**Hand-over note: gravity-feed paint spray gun**

I visited a distributor who supplies car refinishers and furniture shops. He wants a hand-held, gravity-feed air spray gun under his own label, 20,000 a year. His painters use it for hours a day, in gloves, with thinned base coats, clear coats and lacquers. It should sit in the middle of the market: good feel and finish, but not a premium price.

What he asks for:
- 600 ml of paint in the cup. The full gun is used from level to 60° nose-down, and the vent must stay clear of paint.
- Spray adjustable from round to a flat fan that can be turned; paint adjustable down to nothing; air adjustable at the gun.
- Air always before paint, with at least 2.5 mm of finger movement on air alone, for blowing off dust.
- No more than 25 N at the fingers for a full pull. A 100 N squeeze must do no harm.
- Working pressure 2 to 3.5 bar; it must bear 12 bar if a regulator fails.
- No more than 360 l/min of free air at 2 bar, which is what small workshops can supply.
- Empty, with cup: 950 g at most. Height with cup: 370 mm at most, for his lockers.

It must fit:
- hoses for a G1/4 male inlet with a 60° inner cone;
- his stock of cups, which have an M16 x 1.5 female thread;
- an 8 mm hanging rail.

It is flushed with thinner after each colour. Painters must be able to renew the parts that wear with ordinary hand tools.

We have our usual shop: turning, milling, grinding, sheet work, welding, presses, forging, die casting, injection moulding, heat treatment, polishing and plating. Outside suppliers cover castings, rubber, springs, seals and standard fasteners.

---

**What the brief settles**

The numbers that shape the gun are 600 ml at a steep tilt, air before paint, 25 N at the fingers and 360 l/min. The worst loads are 12 bar in the airways and 100 N on the trigger.

**1. A cup that leans back 31°**

- Level, the cup leans 31° back. At 60° nose-down it leans 29° forward, so the tilt is shared.
- The cup holds about 686 ml to the brim, which leaves 86 ml of air over 600 ml of paint. At 31° the middle of the lid stays dry with 2/3 × 47.6³ × tan 31° = 43 ml of air. The vent hole lies 5.9 mm off centre, which asks for about 13 ml more at worst.
- An upright cup would reach 60°, where the same sum gives 125 ml, so paint would cover the vent.
- A slim cup of 60 mm bore would need 212 mm of length and bring the gun to about 400 mm. I use about 90 mm inside.

**2. Two valves, one above the other, on one trigger**

- The trigger hangs on an upper pin. The needle pin lies 16.8 mm below it, the air valve's rod 42.5 mm and the fingers about 77 mm.
- After 1.5° of free play the trigger pushes the rod. From there its needle pin travels 0.7 mm before it meets the needle's collar, which is 0.7 × 77/16.8 = 3.2 mm at the fingers.
- By then the air valve has lifted 0.7 × 42.5/16.8 = 1.8 mm. Its 90° cone on a 7 mm seat opens about π × 7 × 1.8 × 0.71 = 28 mm², more than the cap's 18 mm² of outlets.
- An air valve on the needle itself would save a bore, but it would lift only 0.7 mm and open 11 mm². The gun would starve of air as paint starts.

**3. Paint: a blunt seat and a packing that follows its wear**

- The 3 mm stainless needle closes a 1.4 mm nozzle with a 60° cone, too blunt to wedge. Its slender tip meters the first 1.5 mm of lift; full lift is 3.2 mm.
- The fluid knob stops the collar, and screwing it in shortens the lift to nothing. The collar takes the stop load, not the needle's press fit.
- A PTFE packing behind the paint chamber is pressed by a coned washer and a 32 N spring. The spring stays dry. A 4 mm key from behind reaches it once knob, needle and needle pin are out.

**4. Air: split before it reaches the head**

- Air rises through the handle into the micrometer, a sleeve that throttles in a quarter turn, then passes the air valve and a 5 mm link to the fan valve.
- From there two 5.5 mm drillings run forward, one for atomising and one for the fan. The fan valve's seat lies between them, so the fan can be shut off alone. An air ring behind the head insert and a PTFE seal round the nozzle keep the two airs apart.
- Mixing air and paint inside the cap would need fewer passages, but fast lacquer would dry in it. Here they meet outside.
- The outlets are the slot round the tip (7.3 mm²), four horn jets (8.6 mm²) and four face holes (2.0 mm²). With the ring slack, the cap turns to turn the fan.

**5. A forged aluminium body**

- The body is well over 50 cm³. In zinc it would gain at least 50 × 3.9 = 195 g and break the mass limit; brass is heavier still. Cast aluminium risks pores, which long drillings would open and chrome plating would show.
- I take 6061-T6, forged with the parting in the middle plane, 3° of draft and round corners. The plate is 18 mm thick. Every airway is a straight drilling from a mouth that a fitting closes; the long ones in the head are 11 diameters deep.
- The thinnest wall round a large chamber is 1.75 mm, at the 32 mm chamber in the head. At 12 bar it sees 1.2 × 32/(2 × 1.75) = 11 MPa, against a yield of about 240.
- The hook's mouth is 9.9 mm high, for the 8 mm rail.

**6. The trigger and its pins at 100 N**

- The needle pin takes 100 × 77/16.8 = 458 N. Each cheek of the 1.52 mm S355 trigger is 10.4 mm wide there, with a 7.1 mm hole. Bending gives 100 × 60/2 = 3,000 N·mm on 18.7 mm³, or 160 MPa against a yield of 355.
- The needle passes through the pin, so the pin is large (6.95 mm) and of hardened 420 stainless. Beside its hole it bends at about 380 MPa, against a yield over 1,000. But it meets the brass collar on only 3.3 mm of line, at about 950 MPa, three times the brass's yield. A thinner pin would widen the 1.6 mm edges of the cheek but leave much less metal beside its own hole.

**7. Cup and lid**

- Both are moulded in polypropylene. The cup is moulded round a brass hexagon adaptor with the M16 thread; a PTFE gasket seals it on the connector.
- The lid has two turns of coarse thread with 1 mm ridges, low enough to strip off the core. A lip seals in the cup's rim. A plug with a pipe holds back splashes from the vent.

**How the pieces are made, at 20,000 a year**

- *Forged, then machined:* body; air cap in CW617N brass, with draft on its horns.
- *Turned from bar:* cap ring, head insert, fluid knob, lock nut, micrometer, fittings, gland, needle collar, packing washer and screw, fan housing and spindle in C360 brass; nozzle, needle and air rod in 303 stainless. They need undercuts, chamfers and stock bar sizes. The needle's point is ground.
- *Pressed:* trigger, with an even wall, open to the rear.
- *Headed from wire:* pins and retaining screw.
- *Moulded:* cup, lid, vent plug, air piston (onto its rod), air ring, seal ring. They need draft and even walls.
- *Die-cast:* zinc fan knob; its cone gives the draft.
- *Turned PTFE:* packing, rod seal, nozzle seal, gasket.
- *Coiled:* three springs in stainless wire.
- *Bought:* O-rings, DIN 6799 clips, copper washer, M6 plug, M4 knob screw, paint filter.

**Order of assembly**

1. Screw air nipple, cup connector and plug into the body with sealant.
2. Build the fan valve as a cartridge, screw it in, add its knob.
3. Fit rod seal and gland from the front; then air valve, spring and micrometer from behind. Lock them with the retaining screw.
4. Fit packing, washer, spring and screw from behind.
5. Fit air ring, head insert (with sealant), nozzle seal and nozzle.
6. Hang the trigger on its two pins and clip them.
7. Push in the needle with its collar, its spring, and the fluid knob with lock nut.
8. Add air cap, seal ring, cap ring, filter, cup, lid and vent plug. Test for leaks, opening order and pattern.

**Check against the brief**

| Target | Verdict |
|---|---|
| 600 ml | met, about 686 ml to the brim |
| Vent clear, level to 60° down | met by sum at rest; splashing to be tested |
| Round to flat spray, fan turns | provided; pattern to be tested |
| Paint down to nothing, air adjustable | met, 0 to 3.2 mm of needle lift; quarter-turn throttle |
| 2.5 mm on air alone | 3.2 mm as drawn; tolerances and seat wear must take no more than 0.15 mm of the 0.7 mm at the needle pin, a chain still to be worked out |
| Pull of 25 N | springs give 16 N; about 21 N with seal friction, to be tested |
| 100 N squeeze | trigger and pin hold; the brass collar will be marked, so it needs a hardened steel face, not in the model yet |
| 2 to 3.5 bar, bears 12 | body wall holds; seals to be tested |
| 360 l/min at 2 bar | about 320 estimated, to be tested |
| 950 g | met, 842 g |
| 370 mm | met, 335 mm |
| G1/4, M16 x 1.5, 8 mm rail | met |
| Flushing with thinner | to be tested; see the O-rings below |
| Wear parts with hand tools | met: spanners (inch sizes on gland, fan housing and air nipple), keys, screwdriver |
| Hours of use in gloves | not shown; grip, trigger and knobs to be tried by gloved painters |
| Middle price | not costed; to be worked out before release |

**Trade-offs and open points**

- The 5 mm link has 19.6 mm², hardly more than the outlets, so at 2 bar only about 1 bar reaches the cap. This is not a low-pressure gun.
- The trigger has only 1.6 mm of metal on each side of the needle pin.
- The two FKM O-rings lie on the air side but would swell in strong thinner. The gun may be flushed, not soaked. Whether flushing wets them is still open; if it does, they must change to FFKM.
- The air ring's thin lips take a set, so it is renewed whenever the head insert comes out.
- The nozzle's seat is cut to size and not lapped, so shut-off depends on that cut. If it drips in the leak test, the seat must be lapped.

design.py (build123d, millimetres) builds the pieces and their assembly, and ends with product, the parts list, where each made piece names the folder of its shop programs. Its other words: bodies: what moves as one, the first standing still; joins: how the copies of a body hold; joints: a tree, each at 0 in the pose drawn; after: joints that move first; holds_by: the pair that keeps a setting, or hand, or load; stops: copies that meet at the end of a range; followers: pushed along until they touch; springs: their two ends; order: each copy with the way it comes from, and how far; show: about six seconds of the product at work; stands: false if it is held, hung or bolted down; comes_out: pulls right out; yearly: how many are made in a year; spec: the ratings, loads, sizes and flows of such a product; lead: screwed in along its way. Part 1 of 2:

FILE: design.py
"""Gravity-feed paint spray gun with a 600 ml cup, a 1.4 mm nozzle and a G1/4 air inlet."""

from collections import namedtuple
from functools import cache
from math import acos, cos, degrees, hypot, radians, sin, tan

from build123d import *


Step = namedtuple("Step", "kind d depth pitch", defaults=[0])  # of a hole, from its mouth: drill (pointed), cone (60 degrees), flat, bore, ream or tap
Thread = namedtuple("Thread", "d pitch start end")
Groove = namedtuple("Groove", "d start end")
Flutes = namedtuple("Flutes", "count depth start end")
Spring = namedtuple("Spring", "wire outer coils free fitted")
Pin = namedtuple("Pin", "d head_d groove_d")


def mouth(at, out):
    return Plane(origin=at, z_dir=out)


def stepped(start, *lands):
    """The profile (radius, z) of a turned piece, from lands (diameter, end, chamfer at its start, chamfer at its end)."""
    points = []
    for d, stop, first, last in lands:
        points += [(d / 2 - first, start), (d / 2, start + first), (d / 2, stop - last), (d / 2 - last, stop)]
        start = stop
    return list(dict.fromkeys((round(r, 3), round(z, 3)) for r, z in points))


def relief(thread, shoulder):
    """The undercut between a male thread and its shoulder."""
    near = min(thread.start, thread.end, key=lambda z: abs(z - shoulder))
    return Groove(round(thread.d - 1.4 * thread.pitch, 1), *sorted([near, shoulder]))


POINT, CONE = tan(radians(31)), tan(radians(60))  # length of a 118 degree drill point and of a 60 degree cone for each mm of radius
POINTS = {"drill": POINT, "cone": CONE}
FIT, LEAD, FLUTE_D = 0.05, 0.7, 3.175  # play of a running fit, chamfer of a thread, cutter of a grip's flutes
FINE, RING_M, FITTING_M, NOZZLE_M, KNOB_M, GLAND_M, PACKING_M = 1, 36, 12, 12, 10, 10, 8  # metric threads of 1 mm pitch
FITTING_KEY, CONE_TOOL, TIGHT = 6, 6.35, 0.1  # hexagon socket of the round fittings, cutter of small cones, grip of a plastic seal
HEX_716, HEX_916, HEX_34 = 11.112, 14.287, 19.05  # inch hexagon bar

# The gun: x runs back along the needle from the nozzle's tip
AXIS_HEIGHT, VALVE_Z, FAN_X, FAN_Z = 149.4, -25.5, 94, -14.5
PIVOT, NEEDLE_PIN = (76.5, 17), (72.2, 0.2)
CUP_LEAN, HANDLE_RAKE = 31, 13
CUP_AXIS = Plane((42, 0, 0), x_dir=(0, 1, 0), z_dir=(sin(radians(CUP_LEAN)), 0, cos(radians(CUP_LEAN))))
INLET = Plane((132, 0, -133), x_dir=(0, 1, 0), z_dir=(sin(radians(HANDLE_RAKE)), 0, -cos(radians(HANDLE_RAKE))))
FAN_AXIS = Plane.XZ.shift_origin((FAN_X, 0, FAN_Z))
PULL, FREE_PLAY, AIR_LEAD = 13, 1.5, 0.7  # the trigger's swing, its idle swing clear of the rod, and the needle pin's travel on air alone
NEEDLE_STROKE = (PIVOT[0] - NEEDLE_PIN[0]) * (1 - cos(radians(PULL))) + (PIVOT[1] - NEEDLE_PIN[1]) * sin(radians(PULL)) - AIR_LEAD

# Body: the forging
HALF, DRAFT, EDGE, STOCK = 9, 3, 2.4, 1
HEAD_R, HEAD_FACE, HEAD_END = 17.75, 26, 47
CUP_SEAT, CUP_BOSS_R, INLET_BOSS_R, KNOB_SEAT, KNOB_BOSS_R, FAN_SEAT, FAN_BOSS_R = 26, 9.6, 8, 113, 6.75, 12, 9
GLAND_SEAT, TAIL_FACE, TAIL_LIP_Z = 80, 141, -33.3
HOOK_TOP, HOOK_TIP, THROAT_TOP, THROAT_X, BACK_Z, TAIL_Z, BLOCK_Z, REST_Z, FOOT_Z = 32, 18.2, 25.3, 86.5, 8.3, -17, -35.3, -89, -128.7
CORNER, ROOT = 3.2, 2  # outside and inside corners
OUTLINE = [  # x, z, radius
    (42, -13, CORNER), (42, 8, CORNER), (53, 23.3, CORNER), (67.2, 14.8, ROOT),  # neck
    (77.5, HOOK_TOP, 9), (104.5, HOOK_TOP, CORNER), (107.5, HOOK_TIP, CORNER), (99.8, HOOK_TIP, CORNER), (98.8, THROAT_TOP, ROOT),  # hook
    (THROAT_X, THROAT_TOP, 8), (THROAT_X, BACK_Z, 8), (110, BACK_Z, CORNER),
    (114.8, TAIL_Z, ROOT), (142.5, TAIL_Z, CORNER), (145, -36, CORNER), (117.5, -44.5, 11),  # tail
    (138, FOOT_Z, CORNER), (105, FOOT_Z, 3.5), (96.2, -86, CORNER), (105.4, -82.5, ROOT),  # handle
    (95, BLOCK_Z, ROOT), (80.3, BLOCK_Z, CORNER), (78.8, -13, ROOT)]  # valve block
FINGER_REST = [(108, -77.3, 1.2), (76.5, -86.6, 1.15), (76.5, REST_Z, 1.15), (108, REST_Z, 1.2)]
HOOK_TAPER_FROM, HOOK_TAPER_R = (THROAT_X + 1, -HALF, 17), 55
NOTCH_R, NOTCH_PITCH = 1.6, 4.15
GRIP_NOTCHES = [((98.7, -98), -1, 11.6, 7), ((121.9, -60), 1, 13.7, 16)]  # first notch, side it faces, rake, count
FAN_MARK = [[(87.5, 1.6), (94, 3.2), (102.5, -2.9)], [(87.7, -2), (94, -0.5), (102, -3.6)]]  # wedges that show which way a knob opens
AIR_MARK, MARK_DEPTH = [(130.5, -2), (138, -0.35), (138, 0.35), (130.5, 2)], 0.4

# Body: window, bores and airways
WINDOW_X, WINDOW_HALF, WINDOW_R, WINDOW_NOSE = (67.5, 84.3), 6.5, 3.4, 6
PIVOT_D, SLEEVE_D = 5, 12
NEEDLE_D, COLLAR_D, AIR_CHAMBER_D, PACKING_D, FAN_FLOOR, FAN_SEAT_D, VALVE_SEAT_D, AIRWAY_D = 3, 8.5, 32, 7, 0.5, 4, 7, 5.5
AIR_CHAMBER, PAINT_CHAMBER, PACKING_DEPTH, GLAND_DEPTH, VALVE_DEPTH = 7.5, 21, 14.5, 8, 40.5
AIR_FLOOR, ATOMISING_WAY, ATOMISING_PORT, FAN_WAY = HEAD_FACE + AIR_CHAMBER, (-3.4, -11), (-3, -9.9), (4, -12)  # y, z
BORES = {
    "head": (mouth((HEAD_FACE, 0, 0), (-1, 0, 0)), [
        Step("bore", AIR_CHAMBER_D, AIR_CHAMBER), Step("drill", FITTING_M - FINE, PAINT_CHAMBER), Step("drill", NEEDLE_D + 0.3, 28), Step("tap", FITTING_M, 17, FINE)]),
    "atomising air": (mouth((AIR_FLOOR, *ATOMISING_WAY), (-1, 0, 0)), [Step("drill", AIRWAY_D, FAN_X - AIR_FLOOR - 1)]),
    "atomising port": (mouth((AIR_FLOOR, *ATOMISING_PORT), (-1, 0, 0)), [Step("flat", AIRWAY_D, 3)]),
    "fan air": (mouth((AIR_FLOOR, *FAN_WAY), (-1, 0, 0)), [Step("drill", AIRWAY_D, FAN_X - AIR_FLOOR)]),
    "gland": (mouth((GLAND_SEAT, 0, VALVE_Z), (-1, 0, 0)), [
        Step("flat", 14, 0), Step("flat", GLAND_M - FINE, GLAND_DEPTH), Step("tap", GLAND_M, GLAND_DEPTH - 1.5, FINE)]),
    "fluid knob": (mouth((KNOB_SEAT, 0, 0), (1, 0, 0)), [
        Step("flat", 15, 0), Step("drill", KNOB_M - FINE, 15), Step("drill", COLLAR_D - 0.2, 31.5), Step("ream", COLLAR_D, 30.8), Step("tap", KNOB_M, 13.4, FINE)]),
    "packing": (mouth((WINDOW_X[0], 0, 0), (1, 0, 0)), [Step("drill", PACKING_D, PACKING_DEPTH), Step("tap", PACKING_M, 8.5, FINE)]),  # reached through the collar's guide
    "air valve": (mouth((TAIL_FACE, 0, VALVE_Z), (1, 0, 0)), [  # the seat is the edge between the flat floor and the reamed throat
        Step("drill", SLEEVE_D + 1, 8.2), Step("drill", VALVE_SEAT_D - 0.2, 48.5), Step("drill", NEEDLE_D + 1.5, TAIL_FACE - GLAND_SEAT - GLAND_DEPTH + 0.5),
        Step("flat", SLEEVE_D - 0.2, VALVE_DEPTH), Step("cone", 12.7, 8.3), Step("ream", SLEEVE_D, VALVE_DEPTH - 0.6), Step("ream", VALVE_SEAT_D, VALVE_DEPTH + 3)]),
    "fan valve": (FAN_AXIS.offset(FAN_SEAT), [
        Step("flat", 20, 0), Step("flat", FITTING_M - FINE, FAN_SEAT - FAN_FLOOR), Step("drill", FAN_SEAT_D, 17.8), Step("tap", FITTING_M, 7, FINE)]),
    "pivot": (mouth((PIVOT[0], -HALF, PIVOT[1]), (0, -1, 0)), [Step("drill", PIVOT_D - 0.2, 2 * HALF + 2), Step("ream", PIVOT_D, 2 * HALF + 1)]),
    "cup": (CUP_AXIS.offset(CUP_SEAT), [Step("flat", 22, 0), Step("drill", FITTING_M - FINE, 12.2), Step("drill", 7, 22), Step("tap", FITTING_M, 10.5, FINE)]),
    "inlet": (INLET, [Step("flat", 18, 0), Step("drill", FITTING_M - FINE, 13.5), Step("drill", 8.5, 109), Step("tap", FITTING_M, 11.5, FINE)])}
LINK_LEAN, LINK_SKEW, LINK_SEAT = 20, 22, 9.5  # the link to the fan valve crosses the air valve's throat on its axis, and points to the right of the finger rest
LINK = mouth((FAN_X, 0, VALVE_Z), Vector(0, 0, -1).rotate(Axis.X, LINK_SKEW).rotate(Axis.Y, LINK_LEAN)).offset(LINK_SEAT)
RETAINER_X, RETAINER_DROP = 135.5, 5.2  # the retaining screw goes in from the right, across the micrometer's underside
RETAINER = mouth((RETAINER_X, HALF, VALVE_Z - RETAINER_DROP), (0, 1, 0))
CROSS_HOLES = {"link": (LINK, [Step("flat", 7, 0), Step("drill", 5, 17.5), Step("tap", 6, 7.5, 1)]),
               "retainer": (RETAINER, [Step("drill", 4.6, 0.8), Step("drill", 3.3, 15.5), Step("tap", 4, 5.5, 0.7)])}

# Air cap and its ring; z is the distance behind the nozzle's tip
CAP_R, HORN_TIP, HORN_HALF, CAP_FLANGE, CAP_BACK, CAP_HOLE_D = 16, -10.5, 3.6, 13, 15, 4
CAP = stepped(HORN_TIP, (2 * CAP_R, CAP_FLANGE, 0, 0), (34.6, CAP_BACK, 0, 0))
HORN = [(7.7, 0), (9.2, -4), (9.5, -6.2), (11.4, HORN_TIP)]  # its inner face
NOZZLE_D, CHAMBER_R, NOZZLE_FLANGE = 21, 9, 12
CAP_CONE = [(CHAMBER_R, NOZZLE_FLANGE), (NOZZLE_D / 2, CAP_BACK)]
CAP_CHAMBER = [(CAP_HOLE_D / 2, 1.2), (CHAMBER_R, 1.2 + CHAMBER_R - CAP_HOLE_D / 2), *CAP_CONE]
CAP_HOLES = [  # radius, z, angle from the horn, lean from the axis, diameter, depth
    (13.2, CAP_BACK, 0, 180, 3, 23),  # horn feed
    (10.5, -8.4, 0, 65, 1.5, 2.8), (8.7, -2.6, 0, 50, 1.8, 5.8),  # horn jets, which point 6 clear of the other horn
    *[(3.4, 0, angle, 0, 0.8, 3.5) for angle in (-30, 30)]]  # face holes, to each side of the jets
CAP_AIRWAYS = [(Plane(Rot(0, 0, horn + angle) * mouth((0, r, z), (0, -sin(radians(lean)), -cos(radians(lean)))).location), [Step("drill", d, depth)])
               for horn in (0, 180) for r, z, angle, lean, d, depth in CAP_HOLES]
SEAL_RING, GATE_FLAT = (2 * CAP_R + 0.2, 34.8, 1), 0.5  # bore, outside, thickness; a flat on its rim sinks the gate's vestige
RING_FRONT, RING_BACK, RING_R, RING_LIP = 10.5, 30, 20.5, CAP_FLANGE - SEAL_RING[2]
RING = stepped(RING_FRONT, (36.6, 12.5, 0.5, 0), (39.4, 15.5, 0.8, 0), (2 * RING_R, 27, 0.8, 0.8), (38.8, RING_BACK, 0, 0.3))
RING_FLUTES, RING_THREAD = Flutes(48, 0.4, 15.5, 27), Thread(RING_M, FINE, 16, HEAD_FACE - FINE)  # it ends short of the head, so that the ring clamps the cap
RING_BORE = stepped(RING_FRONT, (SEAL_RING[0], RING_LIP, 0, 0), (RING_M - FINE, RING_THREAD.end - FINE / 2, 0, 0), (RING_M + 0.8, RING_BACK, 0.9, 0))

# Nozzle and head insert
ORIFICE_D, NEEDLE_SEAT, TIP_D, NOZZLE_FLATS, NOZZLE_RIM, NOZZLE_BACK, NOZZLE_END, PILOT_D, TAIL_R = 1.4, 1.5, 2.6, 10, 16.5, 18.8, 30, 19.6, 3.6
INSERT_FRONT, INSERT_BACK, INSERT_FLOOR, INSERT_HUB, INSERT_END, RECESS_D, RECESS, HUB_D = 17, HEAD_FACE + 2.5, 29, AIR_FLOOR - 1.2, 41, 22, 3, 14
NOZZLE_THREAD = Thread(NOZZLE_M, FINE, 20.4, 25.8)
NOZZLE_RELIEF, NOZZLE_AIR = relief(NOZZLE_THREAD, NOZZLE_BACK), (7.4, 2, 6)  # air holes: circle's radius, diameter, count
NOZZLE = [(TIP_D / 2, 0), (TIP_D / 2, 1.2), (5.7, 8), (5.7, NOZZLE_FLANGE), CAP_CONE[0],
          *stepped(CAP_BACK, (NOZZLE_D, NOZZLE_RIM, 0, 0), (PILOT_D, NOZZLE_BACK, 0, 0.4), (NOZZLE_M, NOZZLE_THREAD.end, 0, LEAD),
                   (NOZZLE_M - 2 * LEAD, NOZZLE_END, 0, NOZZLE_M / 2 - LEAD - TAIL_R))]  # its 90 degree tail seats in the insert, and parts air from paint
SEAT_DEPTH = NOZZLE_END - NEEDLE_SEAT - (CONE_TOOL - ORIFICE_D) / 2 * CONE
NOZZLE_BORE = [Step("drill", 6.4, SEAT_DEPTH), Step("cone", CONE_TOOL, SEAT_DEPTH)]  # the cone is the needle's seat; it is cut to size and not lapped
NOZZLE_SEAL = (PILOT_D - TIGHT, RECESS_D + TIGHT, RECESS)  # bore, outside, length; it parts the atomising air from the fan air
INSERT = stepped(INSERT_FRONT, (RING_M, HEAD_FACE, LEAD, 0.6),  # seats on the head's face
                 (AIR_CHAMBER_D - FIT, INSERT_BACK, 0, 0.2), (HUB_D, INSERT_HUB, 0, 0), (FITTING_M, INSERT_END, 0, LEAD))
INSERT_THREADS = [Thread(RING_M, FINE, INSERT_FRONT, HEAD_FACE), Thread(FITTING_M, FINE, INSERT_HUB + 2, INSERT_END)]
INSERT_RELIEF, INSERT_AIR = relief(INSERT_THREADS[1], INSERT_HUB), [(8.4, 2.6, 6), (13.5, 2.8, 6)]  # atomising air, fan air
INSERT_SEAT = [(r, NOZZLE_END + TAIL_R - r) for r in (NOZZLE_END + TAIL_R - INSERT_FLOOR, FITTING_KEY / 2 - 0.3)]  # the 90 degree cone for the nozzle's tail
INSERT_BORE = [(RECESS_D / 2 + 0.3, INSERT_FRONT), *stepped(INSERT_FRONT + 0.5, (RECESS_D, INSERT_FRONT + RECESS, 0, 0), (NOZZLE_M - FINE, INSERT_FLOOR, 0, 0)), *INSERT_SEAT]
INSERT_TAP = Step("tap", NOZZLE_M, 10.4, FINE)

# Air distribution ring between insert and body: atomising air runs inside its middle rib, fan air outside
RIB, RIB_RADII, LIP, LIP_L, LIP_BEND = 1.1, (11.05, AIR_CHAMBER_D / 2 - 0.6), 0.3, 0.9, 0.25  # each rib ends in a feathered lip, which the insert folds over
PEG_L, PEG_BORE = 1.8, 3.9  # the hollow peg sits in the fan airway

# Fluid knob and lock nut
KNOB_X, KNOB_D, KNOB_NECK, KNOB_L, NUT_COLLAR, NUT_L = 104.5, 15.8, 23, 32.5, 2.4, 7
KNOB = stepped(0, (KNOB_M, KNOB_NECK, LEAD, 0), (KNOB_D, KNOB_L, 0.5, 0.8))
KNOB_THREAD, KNOB_FLUTES = Thread(KNOB_M, FINE, 0, KNOB_NECK - 2), Flutes(16, 0.4, KNOB_NECK, KNOB_L)
KNOB_GROOVES = [relief(KNOB_THREAD, KNOB_NECK), Groove(14.4, 27.5, 28.4)]
KNOB_HOLE = Step("flat", 6.4, 21.5)  # takes the needle spring
NUT, NUT_FLUTES = stepped(0, (13.4, NUT_COLLAR, 0.2, 0), (KNOB_D, NUT_L, 0.4, 0.5)), Flutes(16, 0.4, NUT_COLLAR, NUT_L)

# Trigger and its pins
SHEET, TRIGGER_HALF, TRIGGER_CORNER, WEB_TOP, WEB_NOTCH_R, TRIGGER_TIP = 1.52, 11, 4.6, -16, HEAD_R + 0.52, 46.5
SPINE = [(64.5, 25, 0), (55.8, -33.5, 6), (60.3, -41.5, 4), (60.5, -60, 100), (58, -78.5, 12), (42, -84, 0)]
CHEEK = [(62.9, WEB_TOP, 0.8), (72.7, 24, 5.2), (83.2, 21.4, 5.2), (67.8, -37, 40), (67.5, -58, 120), (63.8, -82.5, 14), (42, -85.6, 0), (42, WEB_TOP, 0)]
WEB_HOLES, WEB_HOLE_D = [(3.3, -26.5), (-3.3, -26.5)], 2.2
PIVOT_PIN, LIFT_PIN, CLIP = Pin(PIVOT_D - 0.08, 7.4, 4), Pin(6.95, 8.8, 6), 0.7  # grooves for DIN 6799 clips
PIN_HEAD, PIN_GRIP, PIN_L, NEEDLE_PASS_D = 2, 2 * TRIGGER_HALF + 0.4, 25, 4.7
TRIGGER_HOLES = [(PIVOT, PIVOT_D + 0.1), (NEEDLE_PIN, LIFT_PIN.d + 0.15)]

# Needle and its collar. The collar takes the trigger's pull straight to the fluid knob; the needle is pressed down to the floor of a short hole
COLLAR_X = NEEDLE_PIN[0] + LIFT_PIN.d / 2 + AIR_LEAD
COLLAR_L, COLLAR_POCKET = round(KNOB_X - NEEDLE_STROKE - COLLAR_X, 2), Step("flat", KNOB_HOLE.d, 9)
COLLAR_HOLE = [Step("flat", 2.8, 6), Step("ream", NEEDLE_D - 0.02, 5.4)]
COLLAR = stepped(0, (COLLAR_D - FIT, COLLAR_L, 0.2, 0.2))
NEEDLE_L, SEAT_R_OUT = COLLAR_X + COLLAR_HOLE[0].depth, 1.1
NEEDLE_POINT = [(0.3, 0), (ORIFICE_D / 2, NEEDLE_SEAT), (SEAT_R_OUT, NEEDLE_SEAT + (SEAT_R_OUT - ORIFICE_D / 2) * CONE), (NEEDLE_D / 2, 5)]  # metering tip, seating cone
NEEDLE = [*NEEDLE_POINT, (NEEDLE_D / 2, NEEDLE_L - 1.2), (NEEDLE_D / 2 - 0.3, NEEDLE_L)]
NEEDLE_SPRING_X = COLLAR_X + COLLAR_L - COLLAR_POCKET.depth
NEEDLE_SPRING = Spring(0.8, 6, 16, 45, round(KNOB_X + KNOB_HOLE.depth - NEEDLE_SPRING_X, 2))

# Needle packing, fitted from behind, so that only the packing meets paint; the sprung washer's cone closes its lip on the needle
SEAL_D, PACKING_NOSE, PACKING_BODY, LIP_ROOT, LIP_R, WASHER_MOUTH, WASHER_L, WASHER_BORE = PACKING_D - 0.1, 3.8, 1.8, 2.7, 1.8, 2.4, 1.9, 3.2
PACKING = [(PACKING_NOSE / 2, 0), (SEAL_D / 2, (SEAL_D - PACKING_NOSE) / 2 * POINT), (SEAL_D / 2, PACKING_BODY),
           (LIP_ROOT, PACKING_BODY), (LIP_R, PACKING_BODY + (LIP_ROOT - LIP_R) * CONE)]
PACKING_X = WINDOW_X[0] - PACKING_DEPTH - (PACKING_D - PACKING_NOSE) / 2 * POINT
WASHER_X, WASHER_CONE = PACKING_X + PACKING_BODY + (LIP_ROOT - WASHER_MOUTH) * CONE, Step("cone", CONE_TOOL, (WASHER_MOUTH - CONE_TOOL / 2) * CONE)
PACKING_SPRING, PACKING_SCREW_L, PACKING_KEY = Spring(0.9, 6.6, 2.5, 8.3, 5.7), 5.2, 4
PACKING_SCREW_X = WASHER_X + WASHER_L + PACKING_SPRING.fitted
PACKING_SCREW, PACKING_THREAD = stepped(0, (PACKING_M, PACKING_SCREW_L, LEAD, LEAD)), Thread(PACKING_M, FINE, 0, PACKING_SCREW_L)

# Air valve
PISTON_D, PISTON_NOSE, PISTON_BACK, PISTON_HOLE, VALVE_STROKE = 8.6, 5, 4.5, 6, 9.8
PISTON_RIM = (PISTON_D - PISTON_NOSE) / 2  # a 90 degree cone
PISTON = [(PISTON_NOSE / 2, 0), (PISTON_D / 2, PISTON_RIM), (PISTON_D / 2 - 0.05, PISTON_BACK), (2.9, PISTON_BACK), (2.8, 8.5)]
PISTON_X = TAIL_FACE - VALVE_DEPTH - (VALVE_SEAT_D - PISTON_NOSE) / 2
WEB_SLOPE = (SPINE[0][0] - SPINE[1][0]) / (SPINE[0][1] - SPINE[1][1])
ROD_X = SPINE[1][0] + (VALVE_Z - SPINE[1][1]) * WEB_SLOPE + (SHEET + NEEDLE_D / 2) * hypot(1, WEB_SLOPE) - NEEDLE_D / 2
ROD_L, ROD_CHAMFER = round(PISTON_X + PISTON_HOLE - ROD_X, 2), 0.3
ROD_GROOVE = Groove(2.3, ROD_L - 3.1, ROD_L - 1.5)  # the piston is moulded into it
GLAND_HEAD, GLAND_HOLE_D, TAKE_UP, ROD_FLANGE, ROD_SEAL_BORE = 3.5, 6, 0.8, 2.2, NEEDLE_D + 0.03  # the gland stands off its seat, to take up wear
GLAND_X = GLAND_SEAT - TAKE_UP - GLAND_HEAD
GLAND_L, GLAND_THREAD = GLAND_HEAD + TAKE_UP + GLAND_DEPTH - ROD_FLANGE, Thread(GLAND_M, FINE, GLAND_HEAD + 1.3, 9.3)

GLAND = stepped(0, (13, GLAND_HEAD, 0.8, 0.8), (GLAND_M, GLAND_THREAD.end, 0, LEAD), (GLAND_M - 2 * LEAD, GLAND_L, 0, 0))
GLAND_RELIEF = relief(GLAND_THREAD, GLAND_HEAD)
ROD_SEAL = stepped(0, (GLAND_HOLE_D - 0.03, GLAND_L, 0.2, 0), (GLAND_M - FINE - 0.1, GLAND_L + ROD_FLANGE, 0, 0))  # its sleeve guides the rod; the gland squeezes its flange onto it
SLEEVE_X, SLEEVE_L, MICROMETER_D, MICROMETER_L, THROTTLE = 101.5, 40, 14.5, 52, 90
MICROMETER = stepped(0, (SLEEVE_D - FIT, SLEEVE_L, 0.4, 0), (MICROMETER_D, MICROMETER_L, 0.3, 1.1))
MICROMETER_BORE, MICROMETER_GROOVE, MICROMETER_FLUTES = Step("flat", 10, 26.5), Groove(9.5, 28, 30), Flutes(16, 0.35, SLEEVE_L + 2, MICROMETER_L)
PORT = (mouth((0, -SLEEVE_D / 2, 7), (0, -1, 0)), [Step("drill", 7, 5)])
RETAINER_PIN, RETAINER_L, RETAINER_HEAD, RETAINER_SLOT, RETAINER_THREAD = 3.15, 15, (7, 2.2), (1.2, 1.1), Thread(4, 0.7, -3.8, 0)  # its plain pin rests in both walls
RETAINING_SCREW = stepped(-RETAINER_L, (RETAINER_PIN, RETAINER_THREAD.start, 0.3, 0), (RETAINER_THREAD.d, 0, 0.4, 0), (*RETAINER_HEAD, 0, 0.5))
CUTOUT_Z, CUTOUT_W, CUTOUT_PLAY = RETAINER_X - SLEEVE_X - RETAINER_PIN / 2 - 0.02, 3.4, 0.2
CUTOUT_FLOOR = RETAINER_DROP - RETAINER_PIN / 2 - CUTOUT_PLAY  # two flats at a right angle stop the turn both ways
SLEEVE_R = (SLEEVE_D - FIT) / 2
OVERRUN = round(degrees(acos(CUTOUT_FLOOR / SLEEVE_R) - acos((CUTOUT_FLOOR + CUTOUT_PLAY) / SLEEVE_R)), 1)  # until a flat's edge meets the pin
MICROMETER_STOPS = [-OVERRUN, THROTTLE + OVERRUN]
VALVE_SPRING = Spring(0.8, 7.8, 10, 33, round(SLEEVE_X + MICROMETER_BORE.depth - PISTON_X - PISTON_BACK, 2))

# Fan valve, under its knob; z is the distance to the left of the middle plane
FAN_TRAVEL, COPPER_WASHER, STEM_D = 2, (12.2, 15.5, 1), 8
HOUSING_IN, HOUSING_HEX, HOUSING_OUT = 6, FAN_SEAT + COPPER_WASHER[2], 19
HOUSING = stepped(HOUSING_IN, (FITTING_M, HOUSING_HEX, LEAD, 0), (16.6, HOUSING_HEX + 3.6, 0.4, 0.6), (11, HOUSING_OUT, 0, 0.3))
HOUSING_THREAD = Thread(FITTING_M, FINE, HOUSING_IN, HOUSING_HEX - 2)
HOUSING_RELIEF = relief(HOUSING_THREAD, FAN_SEAT + COPPER_WASHER[2] / 2)  # the land above it centres the washer, and stays off the body's thread
SPINDLE_THREAD, STEM_START, SPINDLE_FLAT_END, SPINDLE_END, SPINDLE_FLATS = Thread(6, 1, 8, 13), 15, 21.7, 25, 6
HOUSING_BORE = [Step("drill", 5, 18), Step("flat", STEM_D - 0.5, 6.4), Step("bore", STEM_D, 6.5), Step("cone", 9.525, -0.7),  # the cone leads the O-ring in
                Step("tap", SPINDLE_THREAD.d, 15.5, SPINDLE_THREAD.pitch)]
SPINDLE = [(1.25, 1.2), (FAN_SEAT_D / 2, FAN_FLOOR + FAN_TRAVEL),
           *stepped(3.2, (4.8, SPINDLE_THREAD.start, 0, 0), (SPINDLE_THREAD.d, STEM_START, 0.6, 0), (STEM_D - FIT, SPINDLE_END, 0.3, 0.3))]
SPINDLE_GROOVES = [Groove(3.2, HOUSING_IN - 0.65, HOUSING_IN), relief(SPINDLE_THREAD, STEM_START), Groove(6.5, 16.3, 17.7)]  # clip, relief, O-ring
SPINDLE_HOLE = [Step("drill", 3.3, 7.4), Step("tap", 4, 6.2, 0.7)]

# Fan knob
FAN_KNOB_BASE, FAN_KNOB_FACE, FAN_KNOB_R, FAN_KNOB_TOP_R, FAN_FLUTES = 15, 28, 11, 8.6, 24
FAN_KNOB_HOLLOW = [(9.2, FAN_KNOB_BASE), (7.8, 22, 1)]
SCREW_HEAD_D = 8.4  # ISO 7046 M4

# Air nipple: G1/4 male with the 60 degree cone of ISO 8434-6
NIPPLE_IN, NIPPLE_HEX, NIPPLE_OUT, NIPPLE_D, NIPPLE_MOUTH = -10, 5, 15.5, 6.8, 10.4
NIPPLE_THREADS = [Thread(FITTING_M, FINE, NIPPLE_IN, -2), Thread(13.16, 1.337, NIPPLE_HEX + 2, NIPPLE_OUT)]
NIPPLE = stepped(NIPPLE_IN, (FITTING_M, 0, LEAD, 0), (16.6, NIPPLE_HEX, 1.1, 1.1), (NIPPLE_THREADS[1].d, NIPPLE_OUT, 0, 0.9))
NIPPLE_RELIEFS = [relief(NIPPLE_THREADS[0], 0), relief(NIPPLE_THREADS[1], NIPPLE_HEX)]
NIPPLE_BORE = [(NIPPLE_D / 2, NIPPLE_IN), (NIPPLE_D / 2, NIPPLE_OUT - (NIPPLE_MOUTH - NIPPLE_D) / 2 * CONE), (NIPPLE_MOUTH / 2, NIPPLE_OUT)]

# Cup fittings, M16 x 1.5; z is the height along the cup's axis
CONNECTOR_IN, CONNECTOR_TOP, CONNECTOR_OUT, ADAPTOR_IN, NECK, ADAPTOR_OUT = 17, 37.5, 47, 40, 46, 55.5
CONNECTOR_BORE, FILTER_D, GASKET = Step("drill", 7, 14), 8, (9.6, 14 + TIGHT, 3.5)  # a hexagon socket lies below the bore
CONNECTOR_THREADS = [Thread(FITTING_M, FINE, CONNECTOR_IN, CUP_SEAT - 2), Thread(16, 1.5, CONNECTOR_TOP + 1.6, CONNECTOR_OUT)]
CONNECTOR = stepped(CONNECTOR_IN, (FITTING_M, CUP_SEAT, LEAD, 0), (17.4, CONNECTOR_TOP, 0.3, 0.7), (CONNECTOR_THREADS[1].d, CONNECTOR_OUT, 0, 1))
CONNECTOR_RELIEFS = [relief(CONNECTOR_THREADS[0], CUP_SEAT), relief(CONNECTOR_THREADS[1], CONNECTOR_TOP)]
ADAPTOR_FLOOR = CONNECTOR_OUT + GASKET[2]
ADAPTOR_GROOVE, ADAPTOR_RELIEF = Groove(16.2, 51.5, 53.1), Groove(16.2, 47.2, 48.8)
ADAPTOR_THREAD = CONNECTOR_THREADS[1]._replace(start=ADAPTOR_IN, end=ADAPTOR_RELIEF.start)
ADAPTOR = stepped(ADAPTOR_IN, (22.2, ADAPTOR_OUT, 1.5, 0))  # the hexagon keys into the cup's neck on both sides of its groove
ADAPTOR_BORE = [(8.2, ADAPTOR_IN), *stepped(ADAPTOR_IN + 1, (14.5, ADAPTOR_RELIEF.end, 0, 0)),
                *stepped(ADAPTOR_RELIEF.end + 0.4, (GASKET[1] - TIGHT, ADAPTOR_FLOOR, 0, 0), (FILTER_D, ADAPTOR_OUT, 0, 0))]  # its pocket grips the gasket

# Cup and lid
FLARE, LID_EDGE, LID_TOP, LID_R, LID_IN_R, LID_FLUTES, SCALLOP_R, SCALLOP = 165, 163.5, 184, 54.8, 51.5, 24, 13, 1.2
WALL, RIM, BEAD_R, FLOOR_R, DOME = 2.1, 180.5, 51.1, 11.5, 3
LID_PITCH, LID_TURNS, THREAD_START, RIDGE, LID_PLAY, CREST, FLANK = 4, 2, 171, 1, 0.33, 0.9, tan(radians(30))  # the deepest ridge that strips off the lid's core
LID_DRAFT, COLLAR_R = 1, LID_IN_R - RIDGE - LID_PLAY  # skirt, collar and both threads taper alike, so the play is even
TAPER = tan(radians(LID_DRAFT))
RIM_R = COLLAR_R - (RIM - THREAD_START) * TAPER
CEILING, SEAT_R, SEAT_SLOPE = RIM + 1, RIM_R - WALL + 0.5, tan(radians(15))  # the thread draws the lid's lip into a cone in the rim, which it spreads and centres
CUP_OUTSIDE = [(13, NECK), (13.9, 57, 20), (46.1, 81.5, 40), (47.5, 160.5, 3), (BEAD_R, FLARE), (BEAD_R, FLARE + 1.2), (COLLAR_R + 4 * TAPER, THREAD_START - 4), (RIM_R, RIM)]
CUP_INSIDE = [(FLOOR_R, ADAPTOR_OUT), (14, 59.7, 10), (46.1 - WALL, 82.5, 40 - WALL), (47.5 - WALL, 161, 4), (RIM_R - WALL - 0.3, FLARE + 0.3, 2),
              (SEAT_R - 2 * SEAT_SLOPE, RIM - 2), (SEAT_R, RIM)]

# Drip stop: paint that enters the lid's well by its off-centre hole stays below the mouth of the plug's pipe, and runs back
WELL_R, WELL_FLOOR, WELL_TOP, WELL_TAPER, VENT_D = 7.5, LID_TOP + DOME - 0.5, 193, tan(radians(4)), 1.2
PLUG_FLANGE, PLUG_GAP, PLUG_TOP, PLUG_FOOT, PIPE_L, TAB_END, TAB_W = 9.5, 1.5, 1.5, -5, 4.2, 18, 10  # the flange stands off the well, so a small plug goes on in until its taper grips

UP = (Align.CENTER, Align.CENTER, Align.MIN)


def outline(corners, plane=Plane.XY):
    """A face from corners (u, v) or (u, v, radius)."""
    with BuildSketch(plane) as sketch:
        Polygon(*[c[:2] for c in corners], align=None)
        for u, v, radius in [c for c in corners if len(c) == 3 and c[2]]:
            fillet(sketch.vertices().sort_by_distance((u, v, 0))[0], radius)
    return sketch.sketch.face()


def revolved(profile):
    """The solid that a profile sweeps about z."""
    foot = [(0, profile[0][1])] if profile[0][0] else []
    top = [(0, profile[-1][1])] if profile[-1][0] else []
    return Solid.revolve(outline([*foot, *profile, *top], Plane.XZ), 360, Axis.Z)


def turned(profile, mode=Mode.ADD, on=Plane.XY):
    add(on * revolved(profile), mode=mode)


def hole(at, steps, above=3):
    """A stepped hole, from a little above its mouth."""
    points = [[(0, -step.depth - step.d / 2 * POINTS[step.kind])] if step.kind in POINTS else [] for step in steps]
    add([at * revolved([*point, (step.d / 2, -step.depth), (step.d / 2, above)]) for step, point in zip(steps, points)], mode=Mode.SUBTRACT)


def end(z, out):
    return mouth((0, 0, z), (0, 0, out))


def through(d):
    Cylinder(d / 2, 400, mode=Mode.SUBTRACT)


def grooves(*rows):
    for d, start, stop in rows:
        add(Solid.revolve(outline([(d / 2, start), (30, start), (30, stop), (d / 2, stop)], Plane.XZ), 360, Axis.Z), mode=Mode.SUBTRACT)


def fluted(radius, flutes):
    with Locations((0, 0, flutes.start)), PolarLocations(radius - flutes.depth + FLUTE_D / 2, flutes.count):
        Cylinder(FLUTE_D / 2, flutes.end - flutes.start, align=UP, mode=Mode.SUBTRACT)


def air_holes(radius, d, count):
    with PolarLocations(radius, count):
        through(d)


def hexagon(across, start, stop):
    """Leaves a hexagon of that size between two heights."""
    with BuildSketch(Plane.XY.offset(start)) as waste:
        Circle(30)
        RegularPolygon(across / 2, 6, major_radius=False, mode=Mode.SUBTRACT)
    extrude(waste.sketch, stop - start, mode=Mode.SUBTRACT)


def socket(across, start, stop):
    with BuildSketch(Plane.XY.offset(start)) as key:
        RegularPolygon(across / 2, 6, major_radius=False)
    extrude(key.sketch, stop - start, mode=Mode.SUBTRACT)


def ring(bore, outside, height):
    with BuildPart() as part:
        Cylinder(outside / 2, height, align=UP)
        through(bore)
    return part.part


def drafted_plate(corners, edge, trim=None):
    """A plate on the middle plane, with draft to both sides and round edges."""
    with BuildPart() as plate:
        extrude(outline(corners, Plane.XZ), HALF, dir=(0, -1, 0))
        draft(plate.faces().filter_by(lambda f: abs(f.normal_at().Y) < 0.1), Plane.XZ, DRAFT)
        if trim:
            add(trim, mode=Mode.SUBTRACT)
        sides = plate.faces().filter_by(lambda f: f.normal_at().Y < -0.9)
        fillet([e for e in sides.edges() if sum(e in side.edges() for side in sides) == 1], edge)
        mirror(about=Plane.XZ)
    return plate.part


def boss(seat, profile):
    """A round boss in the middle plane, with drafted stock on its seat."""
    with BuildPart() as part:
        turned([*profile, (profile[-1][0], 3)], on=seat)
        for side in (1, -1):
            normal = seat.z_dir + Vector(0, side * tan(radians(DRAFT)), 0)
            split(bisect_by=Plane(seat.origin + seat.z_dir * (STOCK + 0.5), z_dir=normal), keep=Keep.BOTTOM)
    return part.part


@cache
def body_forging():
    with BuildPart() as hook_taper, Locations(HOOK_TAPER_FROM):
        Box(25, 30, 20, align=(Align.MIN, Align.CENTER, Align.MIN))
        with Locations((0, HOOK_TAPER_R, 0)):
            Cylinder(HOOK_TAPER_R, 60, mode=Mode.SUBTRACT)
    with BuildPart() as head:
        add(boss(BORES["head"][0], [(HEAD_R, -28)]))
        with Locations(Plane.YZ.offset(HEAD_END)):
            Cylinder(HEAD_R, 36, arc_size=180, rotation=(0, 0, 180), align=(Align.CENTER, Align.MIN, Align.MIN))
        for side in (1, -1):
            extrude(outline([(HEAD_END - 10, side * (HALF + 10)), (HEAD_END, side * HALF), (90, side * HALF), (90, side * 20)]), 20, both=True, mode=Mode.SUBTRACT)
    with BuildPart() as rest:
        add(drafted_plate(FINGER_REST, 0.6))
        tip = FINGER_REST[1][0]
        extrude(outline([(tip, 0), (tip + 0.6, HALF, 5), (120, HALF), (120, -HALF), (tip + 0.6, -HALF, 5)]), 100, both=True, mode=Mode.INTERSECT)
    with BuildPart() as part:
        add(drafted_plate(OUTLINE, EDGE, hook_taper.part))
        add(head.part)
        add(rest.part)
        add(boss(BORES["cup"][0], [(CUP_BOSS_R - 1, -CUP_SEAT - 2), (CUP_BOSS_R, -8)]))
        add(boss(INLET, [(5.5, -28), (INLET_BOSS_R, -11)]))
        add(boss(BORES["fluid knob"][0], [(KNOB_BOSS_R, -8)]))
        turned([(FAN_BOSS_R + 2.5, HALF - 1), (FAN_BOSS_R + 2.5, HALF - 0.1), (FAN_BOSS_R + 0.3, HALF - 0.1, 2.1), (FAN_BOSS_R, FAN_SEAT + STOCK)], on=FAN_AXIS)
        with Locations([Plane((x + k * NOTCH_PITCH * tan(radians(rake)), side * (HALF - 0.9), z - k * NOTCH_PITCH), z_dir=(facing, -side, 0))
                        for (x, z), facing, rake, count in GRIP_NOTCHES for side in (1, -1) for k in range(count)]):
            Cylinder(NOTCH_R, 12, mode=Mode.SUBTRACT)
        with BuildSketch(Plane.XZ.offset(HALF)):
            with BuildLine():
                upper, lower = [ThreePointArc(*points) for points in FAN_MARK]
                Line(upper @ 0, lower @ 0)
                Line(upper @ 1, lower @ 1)
            make_face()
            Polygon(*[(x, VALVE_Z + z) for x, z in AIR_MARK], align=None)
        extrude(amount=-MARK_DEPTH, taper=10, mode=Mode.SUBTRACT)
    return part.part


def make_body():
    with BuildPart() as part:
        add(body_forging())
        split(bisect_by=Plane.YZ.offset(HEAD_FACE), keep=Keep.TOP)
        with Locations((TAIL_FACE, 0, TAIL_LIP_Z)):
            Box(10, 30, 20, align=(Align.MIN, Align.CENTER, Align.MIN), mode=Mode.SUBTRACT)
        (front, back), h = WINDOW_X, WINDOW_HALF
        extrude(outline([(front, -h, WINDOW_NOSE), (back, -h, WINDOW_R), (back, h, WINDOW_R), (front, h, WINDOW_NOSE)], Plane.XZ), 12, both=True, mode=Mode.SUBTRACT)
        for at, steps in BORES.values():
            hole(at, steps)
        for at, steps in CROSS_HOLES.values():
            hole(at, steps, above=4)
    return part.part


@cache
def cap_front():
    """The forged faces of the air cap: a roof, the boss round the centre hole, and the two horns."""
    with BuildPart() as part:
        extrude(outline([(-HORN_HALF, 0.3), (HORN_HALF, 0.3), (20, 12), (20, 20), (-20, 20), (-20, 12)], Plane.XZ), 20, both=True)
        turned([(4.3, 0), (9, 4.5)])
        lean = -HORN_TIP * tan(radians(DRAFT))
        for side in (1, -1):
            with BuildPart(mode=Mode.PRIVATE) as horn:
                extrude(outline([(side * r, z) for r, z in [(0, 0), *HORN, (20, HORN_TIP), (20, 1), (0, 1)]], Plane.YZ), 5, both=True)
                extrude(outline([(lean - HORN_HALF, HORN_TIP, 0.8), (HORN_HALF - lean, HORN_TIP, 0.8), (HORN_HALF + 0.05, 1), (-HORN_HALF - 0.05, 1)], Plane.XZ),
                        20, both=True, mode=Mode.INTERSECT)
            add(horn.part)
    return part.part


def make_air_cap():
    with BuildPart() as part:
        turned(CAP)
        add(cap_front(), mode=Mode.INTERSECT)
        turned(CAP_CHAMBER, Mode.SUBTRACT)
        through(CAP_HOLE_D)
        for at, steps in CAP_AIRWAYS:
            hole(at, steps, above=1)
    return part.part


def make_cap_ring():
    with BuildPart() as part:
        turned(RING)
        turned(RING_BORE, Mode.SUBTRACT)
        turned([(RING_THREAD.d / 2, RING_THREAD.start), (RING_THREAD.d / 2, RING_BACK)], Mode.SUBTRACT)
        fluted(RING_R, RING_FLUTES)
    return part.part


def make_seal_ring():
    with BuildPart() as part:
        add(ring(*SEAL_RING))
        split(bisect_by=Plane.YZ.offset(SEAL_RING[1] / 2 - GATE_FLAT), keep=Keep.BOTTOM)
    return part.part


def make_nozzle():
    with BuildPart() as part:
        turned(NOZZLE)
        grooves(NOZZLE_RELIEF)
        hexagon(NOZZLE_FLATS, 0, NOZZLE_FLANGE)
        hole(end(NOZZLE_END, 1), NOZZLE_BORE)
        through(ORIFICE_D)
        air_holes(*NOZZLE_AIR)
    return part.part


def make_head_insert():
    with BuildPart() as part:
        turned(INSERT)
        grooves(INSERT_RELIEF)
        turned(INSERT_BORE, Mode.SUBTRACT)
        hole(end(INSERT_FRONT, -1), [INSERT_TAP])
        socket(FITTING_KEY, INSERT_FLOOR, INSERT_END)
        for circle in INSERT_AIR:
            air_holes(*circle)
    return part.part


def make_nozzle_seal():
    return ring(*NOZZLE_SEAL)

def make_air_ring():
    middle, rim = RIB_RADII
    bore, half, tip = FITTING_M / 2 + 0.1, RIB / 2, INSERT_BACK - LIP_BEND
    rib = [(-half, INSERT_HUB), (0.05 - half, tip), (0.05 - half + LIP, tip), (half - 0.05, tip + LIP_L), (half, INSERT_HUB)]
    ribs = [(r + out, z) for r in RIB_RADII for out, z in rib]
    bead = [(bore, INSERT_HUB - LIP_BEND), (bore + LIP, INSERT_HUB - LIP_BEND), (HUB_D / 2, INSERT_HUB)]  # seals the paint chamber under the insert's hub
    with BuildPart() as part:
        revolve(outline([(bore, AIR_FLOOR), *bead, *ribs[:-1], (rim + half, AIR_FLOOR)], Plane.XZ), Axis.Z)
        with Locations((*FAN_WAY, AIR_FLOOR)):
            Cylinder(AIRWAY_D / 2, PEG_L, align=UP)
        with BuildSketch(Plane.XY.offset(INSERT_HUB)) as ports:
            with Locations(ATOMISING_PORT):
                Circle(AIRWAY_D / 2)
            Circle(middle - half - 0.1, mode=Mode.INTERSECT)
            add(Pos(FAN_WAY) * Circle(PEG_BORE / 2, mode=Mode.PRIVATE) - Circle(middle + half + 0.1, mode=Mode.PRIVATE))
        extrude(ports.sketch, AIR_CHAMBER, mode=Mode.SUBTRACT)
    return part.part


def make_needle():
    with BuildPart() as part:
        turned(NEEDLE)
    return part.part


def make_needle_collar():
    with BuildPart() as part:
        turned(COLLAR)
        hole(end(0, -1), COLLAR_HOLE)
        hole(end(COLLAR_L, 1), [COLLAR_POCKET])
    return part.part


def make_packing():
    with BuildPart() as part:
        turned(PACKING)
        through(NEEDLE_D)
    return part.part


def make_packing_washer():
    with BuildPart() as part:
        add(ring(WASHER_BORE, SEAL_D, WASHER_L))
        hole(end(0, -1), [WASHER_CONE])
    return part.part


def make_packing_screw():
    with BuildPart() as part:
        turned(PACKING_SCREW)
        socket(PACKING_KEY, 0, PACKING_SCREW_L)
    return part.part


def make_fluid_knob():
    with BuildPart() as part:
        turned(KNOB)
        grooves(*KNOB_GROOVES)
        hole(end(0, -1), [KNOB_HOLE])
        fluted(KNOB_D / 2, KNOB_FLUTES)
    return part.part


def make_lock_nut():
    with BuildPart() as part:
        turned(NUT)
        through(KNOB_M)
        fluted(KNOB_D / 2, NUT_FLUTES)
    return part.part


def channel(inset):
    """The room behind the trigger's outer face, or behind a face that lies inset within it."""
    (_, top, _), (tip, bottom, _) = SPINE[0], SPINE[-1]
    with BuildPart() as part:
        with BuildSketch(Plane.XZ):
            add(outline([*SPINE, (tip, bottom - 10), (100, bottom - 10), (100, top)]))
            if inset:
                offset(amount=-inset, kind=Kind.INTERSECTION)
        extrude(amount=TRIGGER_HALF - inset, both=True)
        spine = part.edges().filter_by(lambda e: abs(e.center().Y) > 1 and e.center().X < 70 and e.center().Z > bottom - 1)
        fillet(spine, TRIGGER_CORNER - inset)
    return part.part


def make_trigger():
    with BuildPart() as part:
        add(channel(0))
        add(channel(SHEET), mode=Mode.SUBTRACT)
        extrude(outline(CHEEK, Plane.XZ), 15, both=True, mode=Mode.INTERSECT)
        extrude(outline([(TRIGGER_TIP, -12, 10), (90, -12), (90, 12), (TRIGGER_TIP, 12, 10)]), 100, both=True, mode=Mode.INTERSECT)
        with BuildSketch(Plane.YZ):  # the web's top edge follows the head
            Circle(WEB_NOTCH_R)
            Rectangle(2 * HALF, 50, mode=Mode.INTERSECT)
        extrude(amount=100, mode=Mode.SUBTRACT)
        for (x, z), d in TRIGGER_HOLES:
            with Locations((x, 0, z)):
                Cylinder(d / 2, 30, rotation=(90, 0, 0), mode=Mode.SUBTRACT)
        with Locations([(SPINE[1][0], y, z) for y, z in WEB_HOLES]):
            Cylinder(WEB_HOLE_D / 2, 10, rotation=(0, 90, 0), mode=Mode.SUBTRACT)
    return part.part


def pin_profile(pin):
    return stepped(-PIN_HEAD, (pin.head_d, 0, 0.6, 0), (pin.d, PIN_L, 0, 0.4))


def pin_groove(pin):
    return Groove(pin.groove_d, PIN_GRIP, PIN_GRIP + CLIP + 0.05)


def make_pivot_pin():
    with BuildPart() as part:
        turned(pin_profile(PIVOT_PIN))
        grooves(pin_groove(PIVOT_PIN))
    return part.part


def make_needle_pin():
    with BuildPart() as part:
        turned(pin_profile(LIFT_PIN))
        grooves(pin_groove(LIFT_PIN))
        with Locations((0, 0, TRIGGER_HALF)):
            Cylinder(NEEDLE_PASS_D / 2, 10, rotation=(0, 90, 0), mode=Mode.SUBTRACT)
    return part.part


def rod_in_piston():
    return Pos(0, 0, PISTON_HOLE - ROD_L) * make_air_rod()


def make_air_piston():
    rod = rod_in_piston()
    with BuildPart() as part:
        turned(PISTON)
        add(rod, mode=Mode.SUBTRACT)
    return part.part


def make_air_rod():
    with BuildPart() as part:
        Cylinder(NEEDLE_D / 2, ROD_L, align=UP)
        chamfer(part.edges().sort_by(Axis.Z)[-1], ROD_CHAMFER)
        fillet(part.edges().sort_by(Axis.Z)[0], NEEDLE_D / 2 - 0.01)
        grooves(ROD_GROOVE)
    return part.part


def make_gland():
    with BuildPart() as part:
        turned(GLAND)
        hexagon(HEX_716, 0, GLAND_L)
        grooves(GLAND_RELIEF)
        through(GLAND_HOLE_D)
    return part.part


def make_rod_seal():
    with BuildPart() as part:
        turned(ROD_SEAL)
        through(ROD_SEAL_BORE)
    return part.part


def make_retaining_screw():
    width, depth = RETAINER_SLOT
    with BuildPart() as part:
        turned(RETAINING_SCREW)
        with Locations((0, 0, RETAINER_HEAD[1] - depth)):
            Box(10, width, depth, align=UP, mode=Mode.SUBTRACT)
    return part.part


def make_micrometer():
    core = outline([(-CUTOUT_FLOOR, -CUTOUT_FLOOR, CUTOUT_FLOOR), (SLEEVE_D, -CUTOUT_FLOOR), (SLEEVE_D, SLEEVE_D), (-CUTOUT_FLOOR, SLEEVE_D)])
    with BuildPart() as part:
        turned(MICROMETER)
        grooves(MICROMETER_GROOVE)
        hole(end(0, -1), [MICROMETER_BORE])
        hole(*PORT)
        with BuildSketch(Plane.XY.offset(CUTOUT_Z)) as cutout:
            Circle(SLEEVE_D)
            add(core, mode=Mode.SUBTRACT)
        extrude(cutout.sketch, CUTOUT_W, mode=Mode.SUBTRACT)
        fluted(MICROMETER_D / 2, MICROMETER_FLUTES)
    return part.part


def make_fan_housing():
    with BuildPart() as part:
        turned(HOUSING)
        hexagon(HEX_916, HOUSING_IN, HOUSING_OUT)
        grooves(HOUSING_RELIEF)
        hole(end(HOUSING_OUT, 1), HOUSING_BORE)
    return part.part


def make_fan_spindle():
    with BuildPart() as part:
        turned(SPINDLE)
        grooves(*SPINDLE_GROOVES)
        hole(end(SPINDLE_END, 1), SPINDLE_HOLE)
        with Locations([(0, side * (SPINDLE_FLATS / 2 + 1), SPINDLE_FLAT_END) for side in (1, -1)]):
            Box(10, 2, 5, align=UP, mode=Mode.SUBTRACT)
    return part.part


def make_fan_knob():
    with BuildPart() as part:
        turned([(FAN_KNOB_R, FAN_KNOB_BASE), (FAN_KNOB_TOP_R, FAN_KNOB_FACE)])
        slope = Vector(FAN_KNOB_TOP_R - FAN_KNOB_R, 0, FAN_KNOB_FACE - FAN_KNOB_BASE)
        with PolarLocations(0, FAN_FLUTES, 180 / FAN_FLUTES), Locations(Plane((FAN_KNOB_R + 0.6, 0, FAN_KNOB_BASE), z_dir=slope)):
            Cylinder(1.1, 30, mode=Mode.SUBTRACT)
        turned(FAN_KNOB_HOLLOW, Mode.SUBTRACT)
        with BuildSketch(Plane.XY.offset(SPINDLE_END)):
            Circle(STEM_D / 2 + FIT)
            Rectangle(10, SPINDLE_FLATS + 0.12, mode=Mode.INTERSECT)
        extrude(amount=FAN_KNOB_HOLLOW[1][1] - SPINDLE_END, taper=-2, mode=Mode.SUBTRACT)
        turned([(2.25, SPINDLE_END), (2.3, FAN_KNOB_FACE - 2.3), (SCREW_HEAD_D / 2 + 0.4, FAN_KNOB_FACE)], Mode.SUBTRACT)
    return part.part


def make_air_nipple():
    with BuildPart() as part:
        turned(NIPPLE)
        hexagon(HEX_916, NIPPLE_IN, NIPPLE_OUT)
        grooves(*NIPPLE_RELIEFS)
        turned(NIPPLE_BORE, Mode.SUBTRACT)
    return part.part


def make_cup_connector():
    with BuildPart() as part:
        turned(CONNECTOR)
        grooves(*CONNECTOR_RELIEFS)
        hole(end(CONNECTOR_OUT, 1), [CONNECTOR_BORE])
        socket(FITTING_KEY, CONNECTOR_IN, CONNECTOR_OUT)
    return part.part


def make_cup_gasket():
    return ring(*GASKET)


def make_cup_adaptor():
    with BuildPart() as part:
        turned(ADAPTOR)
        hexagon(HEX_34, ADAPTOR_IN, ADAPTOR_OUT)
        grooves(ADAPTOR_GROOVE)
        turned(ADAPTOR_BORE, Mode.SUBTRACT)
        for d, start, stop in [(ADAPTOR_THREAD.d, ADAPTOR_IN, ADAPTOR_THREAD.end), ADAPTOR_RELIEF]:
            turned([(d / 2, start), (d / 2, stop)], Mode.SUBTRACT)
    return part.part


def lid_thread(root, height, z):
    """A ridge that stands height out from a tapered wall; root is the wall's radius where it starts."""
    sunk, foot = -0.2 * height, CREST / 2 + 1.2 * RIDGE * FLANK
    section = outline([(root + sunk, -foot), (root + height + 0.03, -CREST / 2), (root + height, CREST / 2), (root + sunk, foot)], Plane.XZ)
    helix, halves = Edge.make_helix(LID_PITCH, LID_TURNS * LID_PITCH, root, angle=-LID_DRAFT), 2 * LID_TURNS
    path = Wire([helix.trim(k / halves, (k + 1) / halves) for k in range(halves)])
    return Pos(0, 0, z) * Solid.sweep(section, path, is_frenet=True)


def make_cup():
    adaptor = make_cup_adaptor()
    with BuildPart() as part:
        turned(CUP_OUTSIDE)
        turned(CUP_INSIDE, Mode.SUBTRACT)
        turned([(ADAPTOR_GROOVE.d / 2, NECK), (ADAPTOR_GROOVE.d / 2, ADAPTOR_OUT)], Mode.SUBTRACT)
        add(adaptor, mode=Mode.SUBTRACT)
        add(lid_thread(COLLAR_R, RIDGE, THREAD_START))
    return part.part


def make_lid():
    root, tip = SEAT_R + (CEILING - RIM) * SEAT_SLOPE, SEAT_R - 2.5 * SEAT_SLOPE
    with BuildPart() as part:
        turned([(LID_R, LID_EDGE), (LID_R - 0.4, LID_TOP, 1.2), (tip - 2, LID_TOP), (WELL_R + 1.6, WELL_FLOOR, 1), (WELL_R + 1.4, WELL_TOP)])
        turned([(LID_IN_R + (THREAD_START - LID_EDGE) * TAPER, LID_EDGE), (LID_IN_R - (CEILING - THREAD_START) * TAPER, CEILING, 0.4), (root, CEILING),  # skirt
                (tip, RIM - 2.5), (tip - 0.9, RIM - 2.5), (tip - 1, CEILING, 0.4),  # sealing lip
                (0, CEILING + DOME)], Mode.SUBTRACT)
        turned([(WELL_R - (WELL_TOP - WELL_FLOOR) * WELL_TAPER, WELL_FLOOR, 0.4), (WELL_R, WELL_TOP)], Mode.SUBTRACT)
        with Locations((0, 1.6 - WELL_R)):
            through(VENT_D)
        with PolarLocations(0, LID_FLUTES, 180 / LID_FLUTES), Locations(Plane((LID_R - SCALLOP + SCALLOP_R, 0, LID_EDGE), z_dir=(-0.02, 0, 1))):
            Cylinder(SCALLOP_R, 50, mode=Mode.SUBTRACT)
        add(lid_thread(LID_IN_R, -RIDGE, THREAD_START - CREST - (RIDGE - LID_PLAY) * FLANK - FIT))
    return part.part
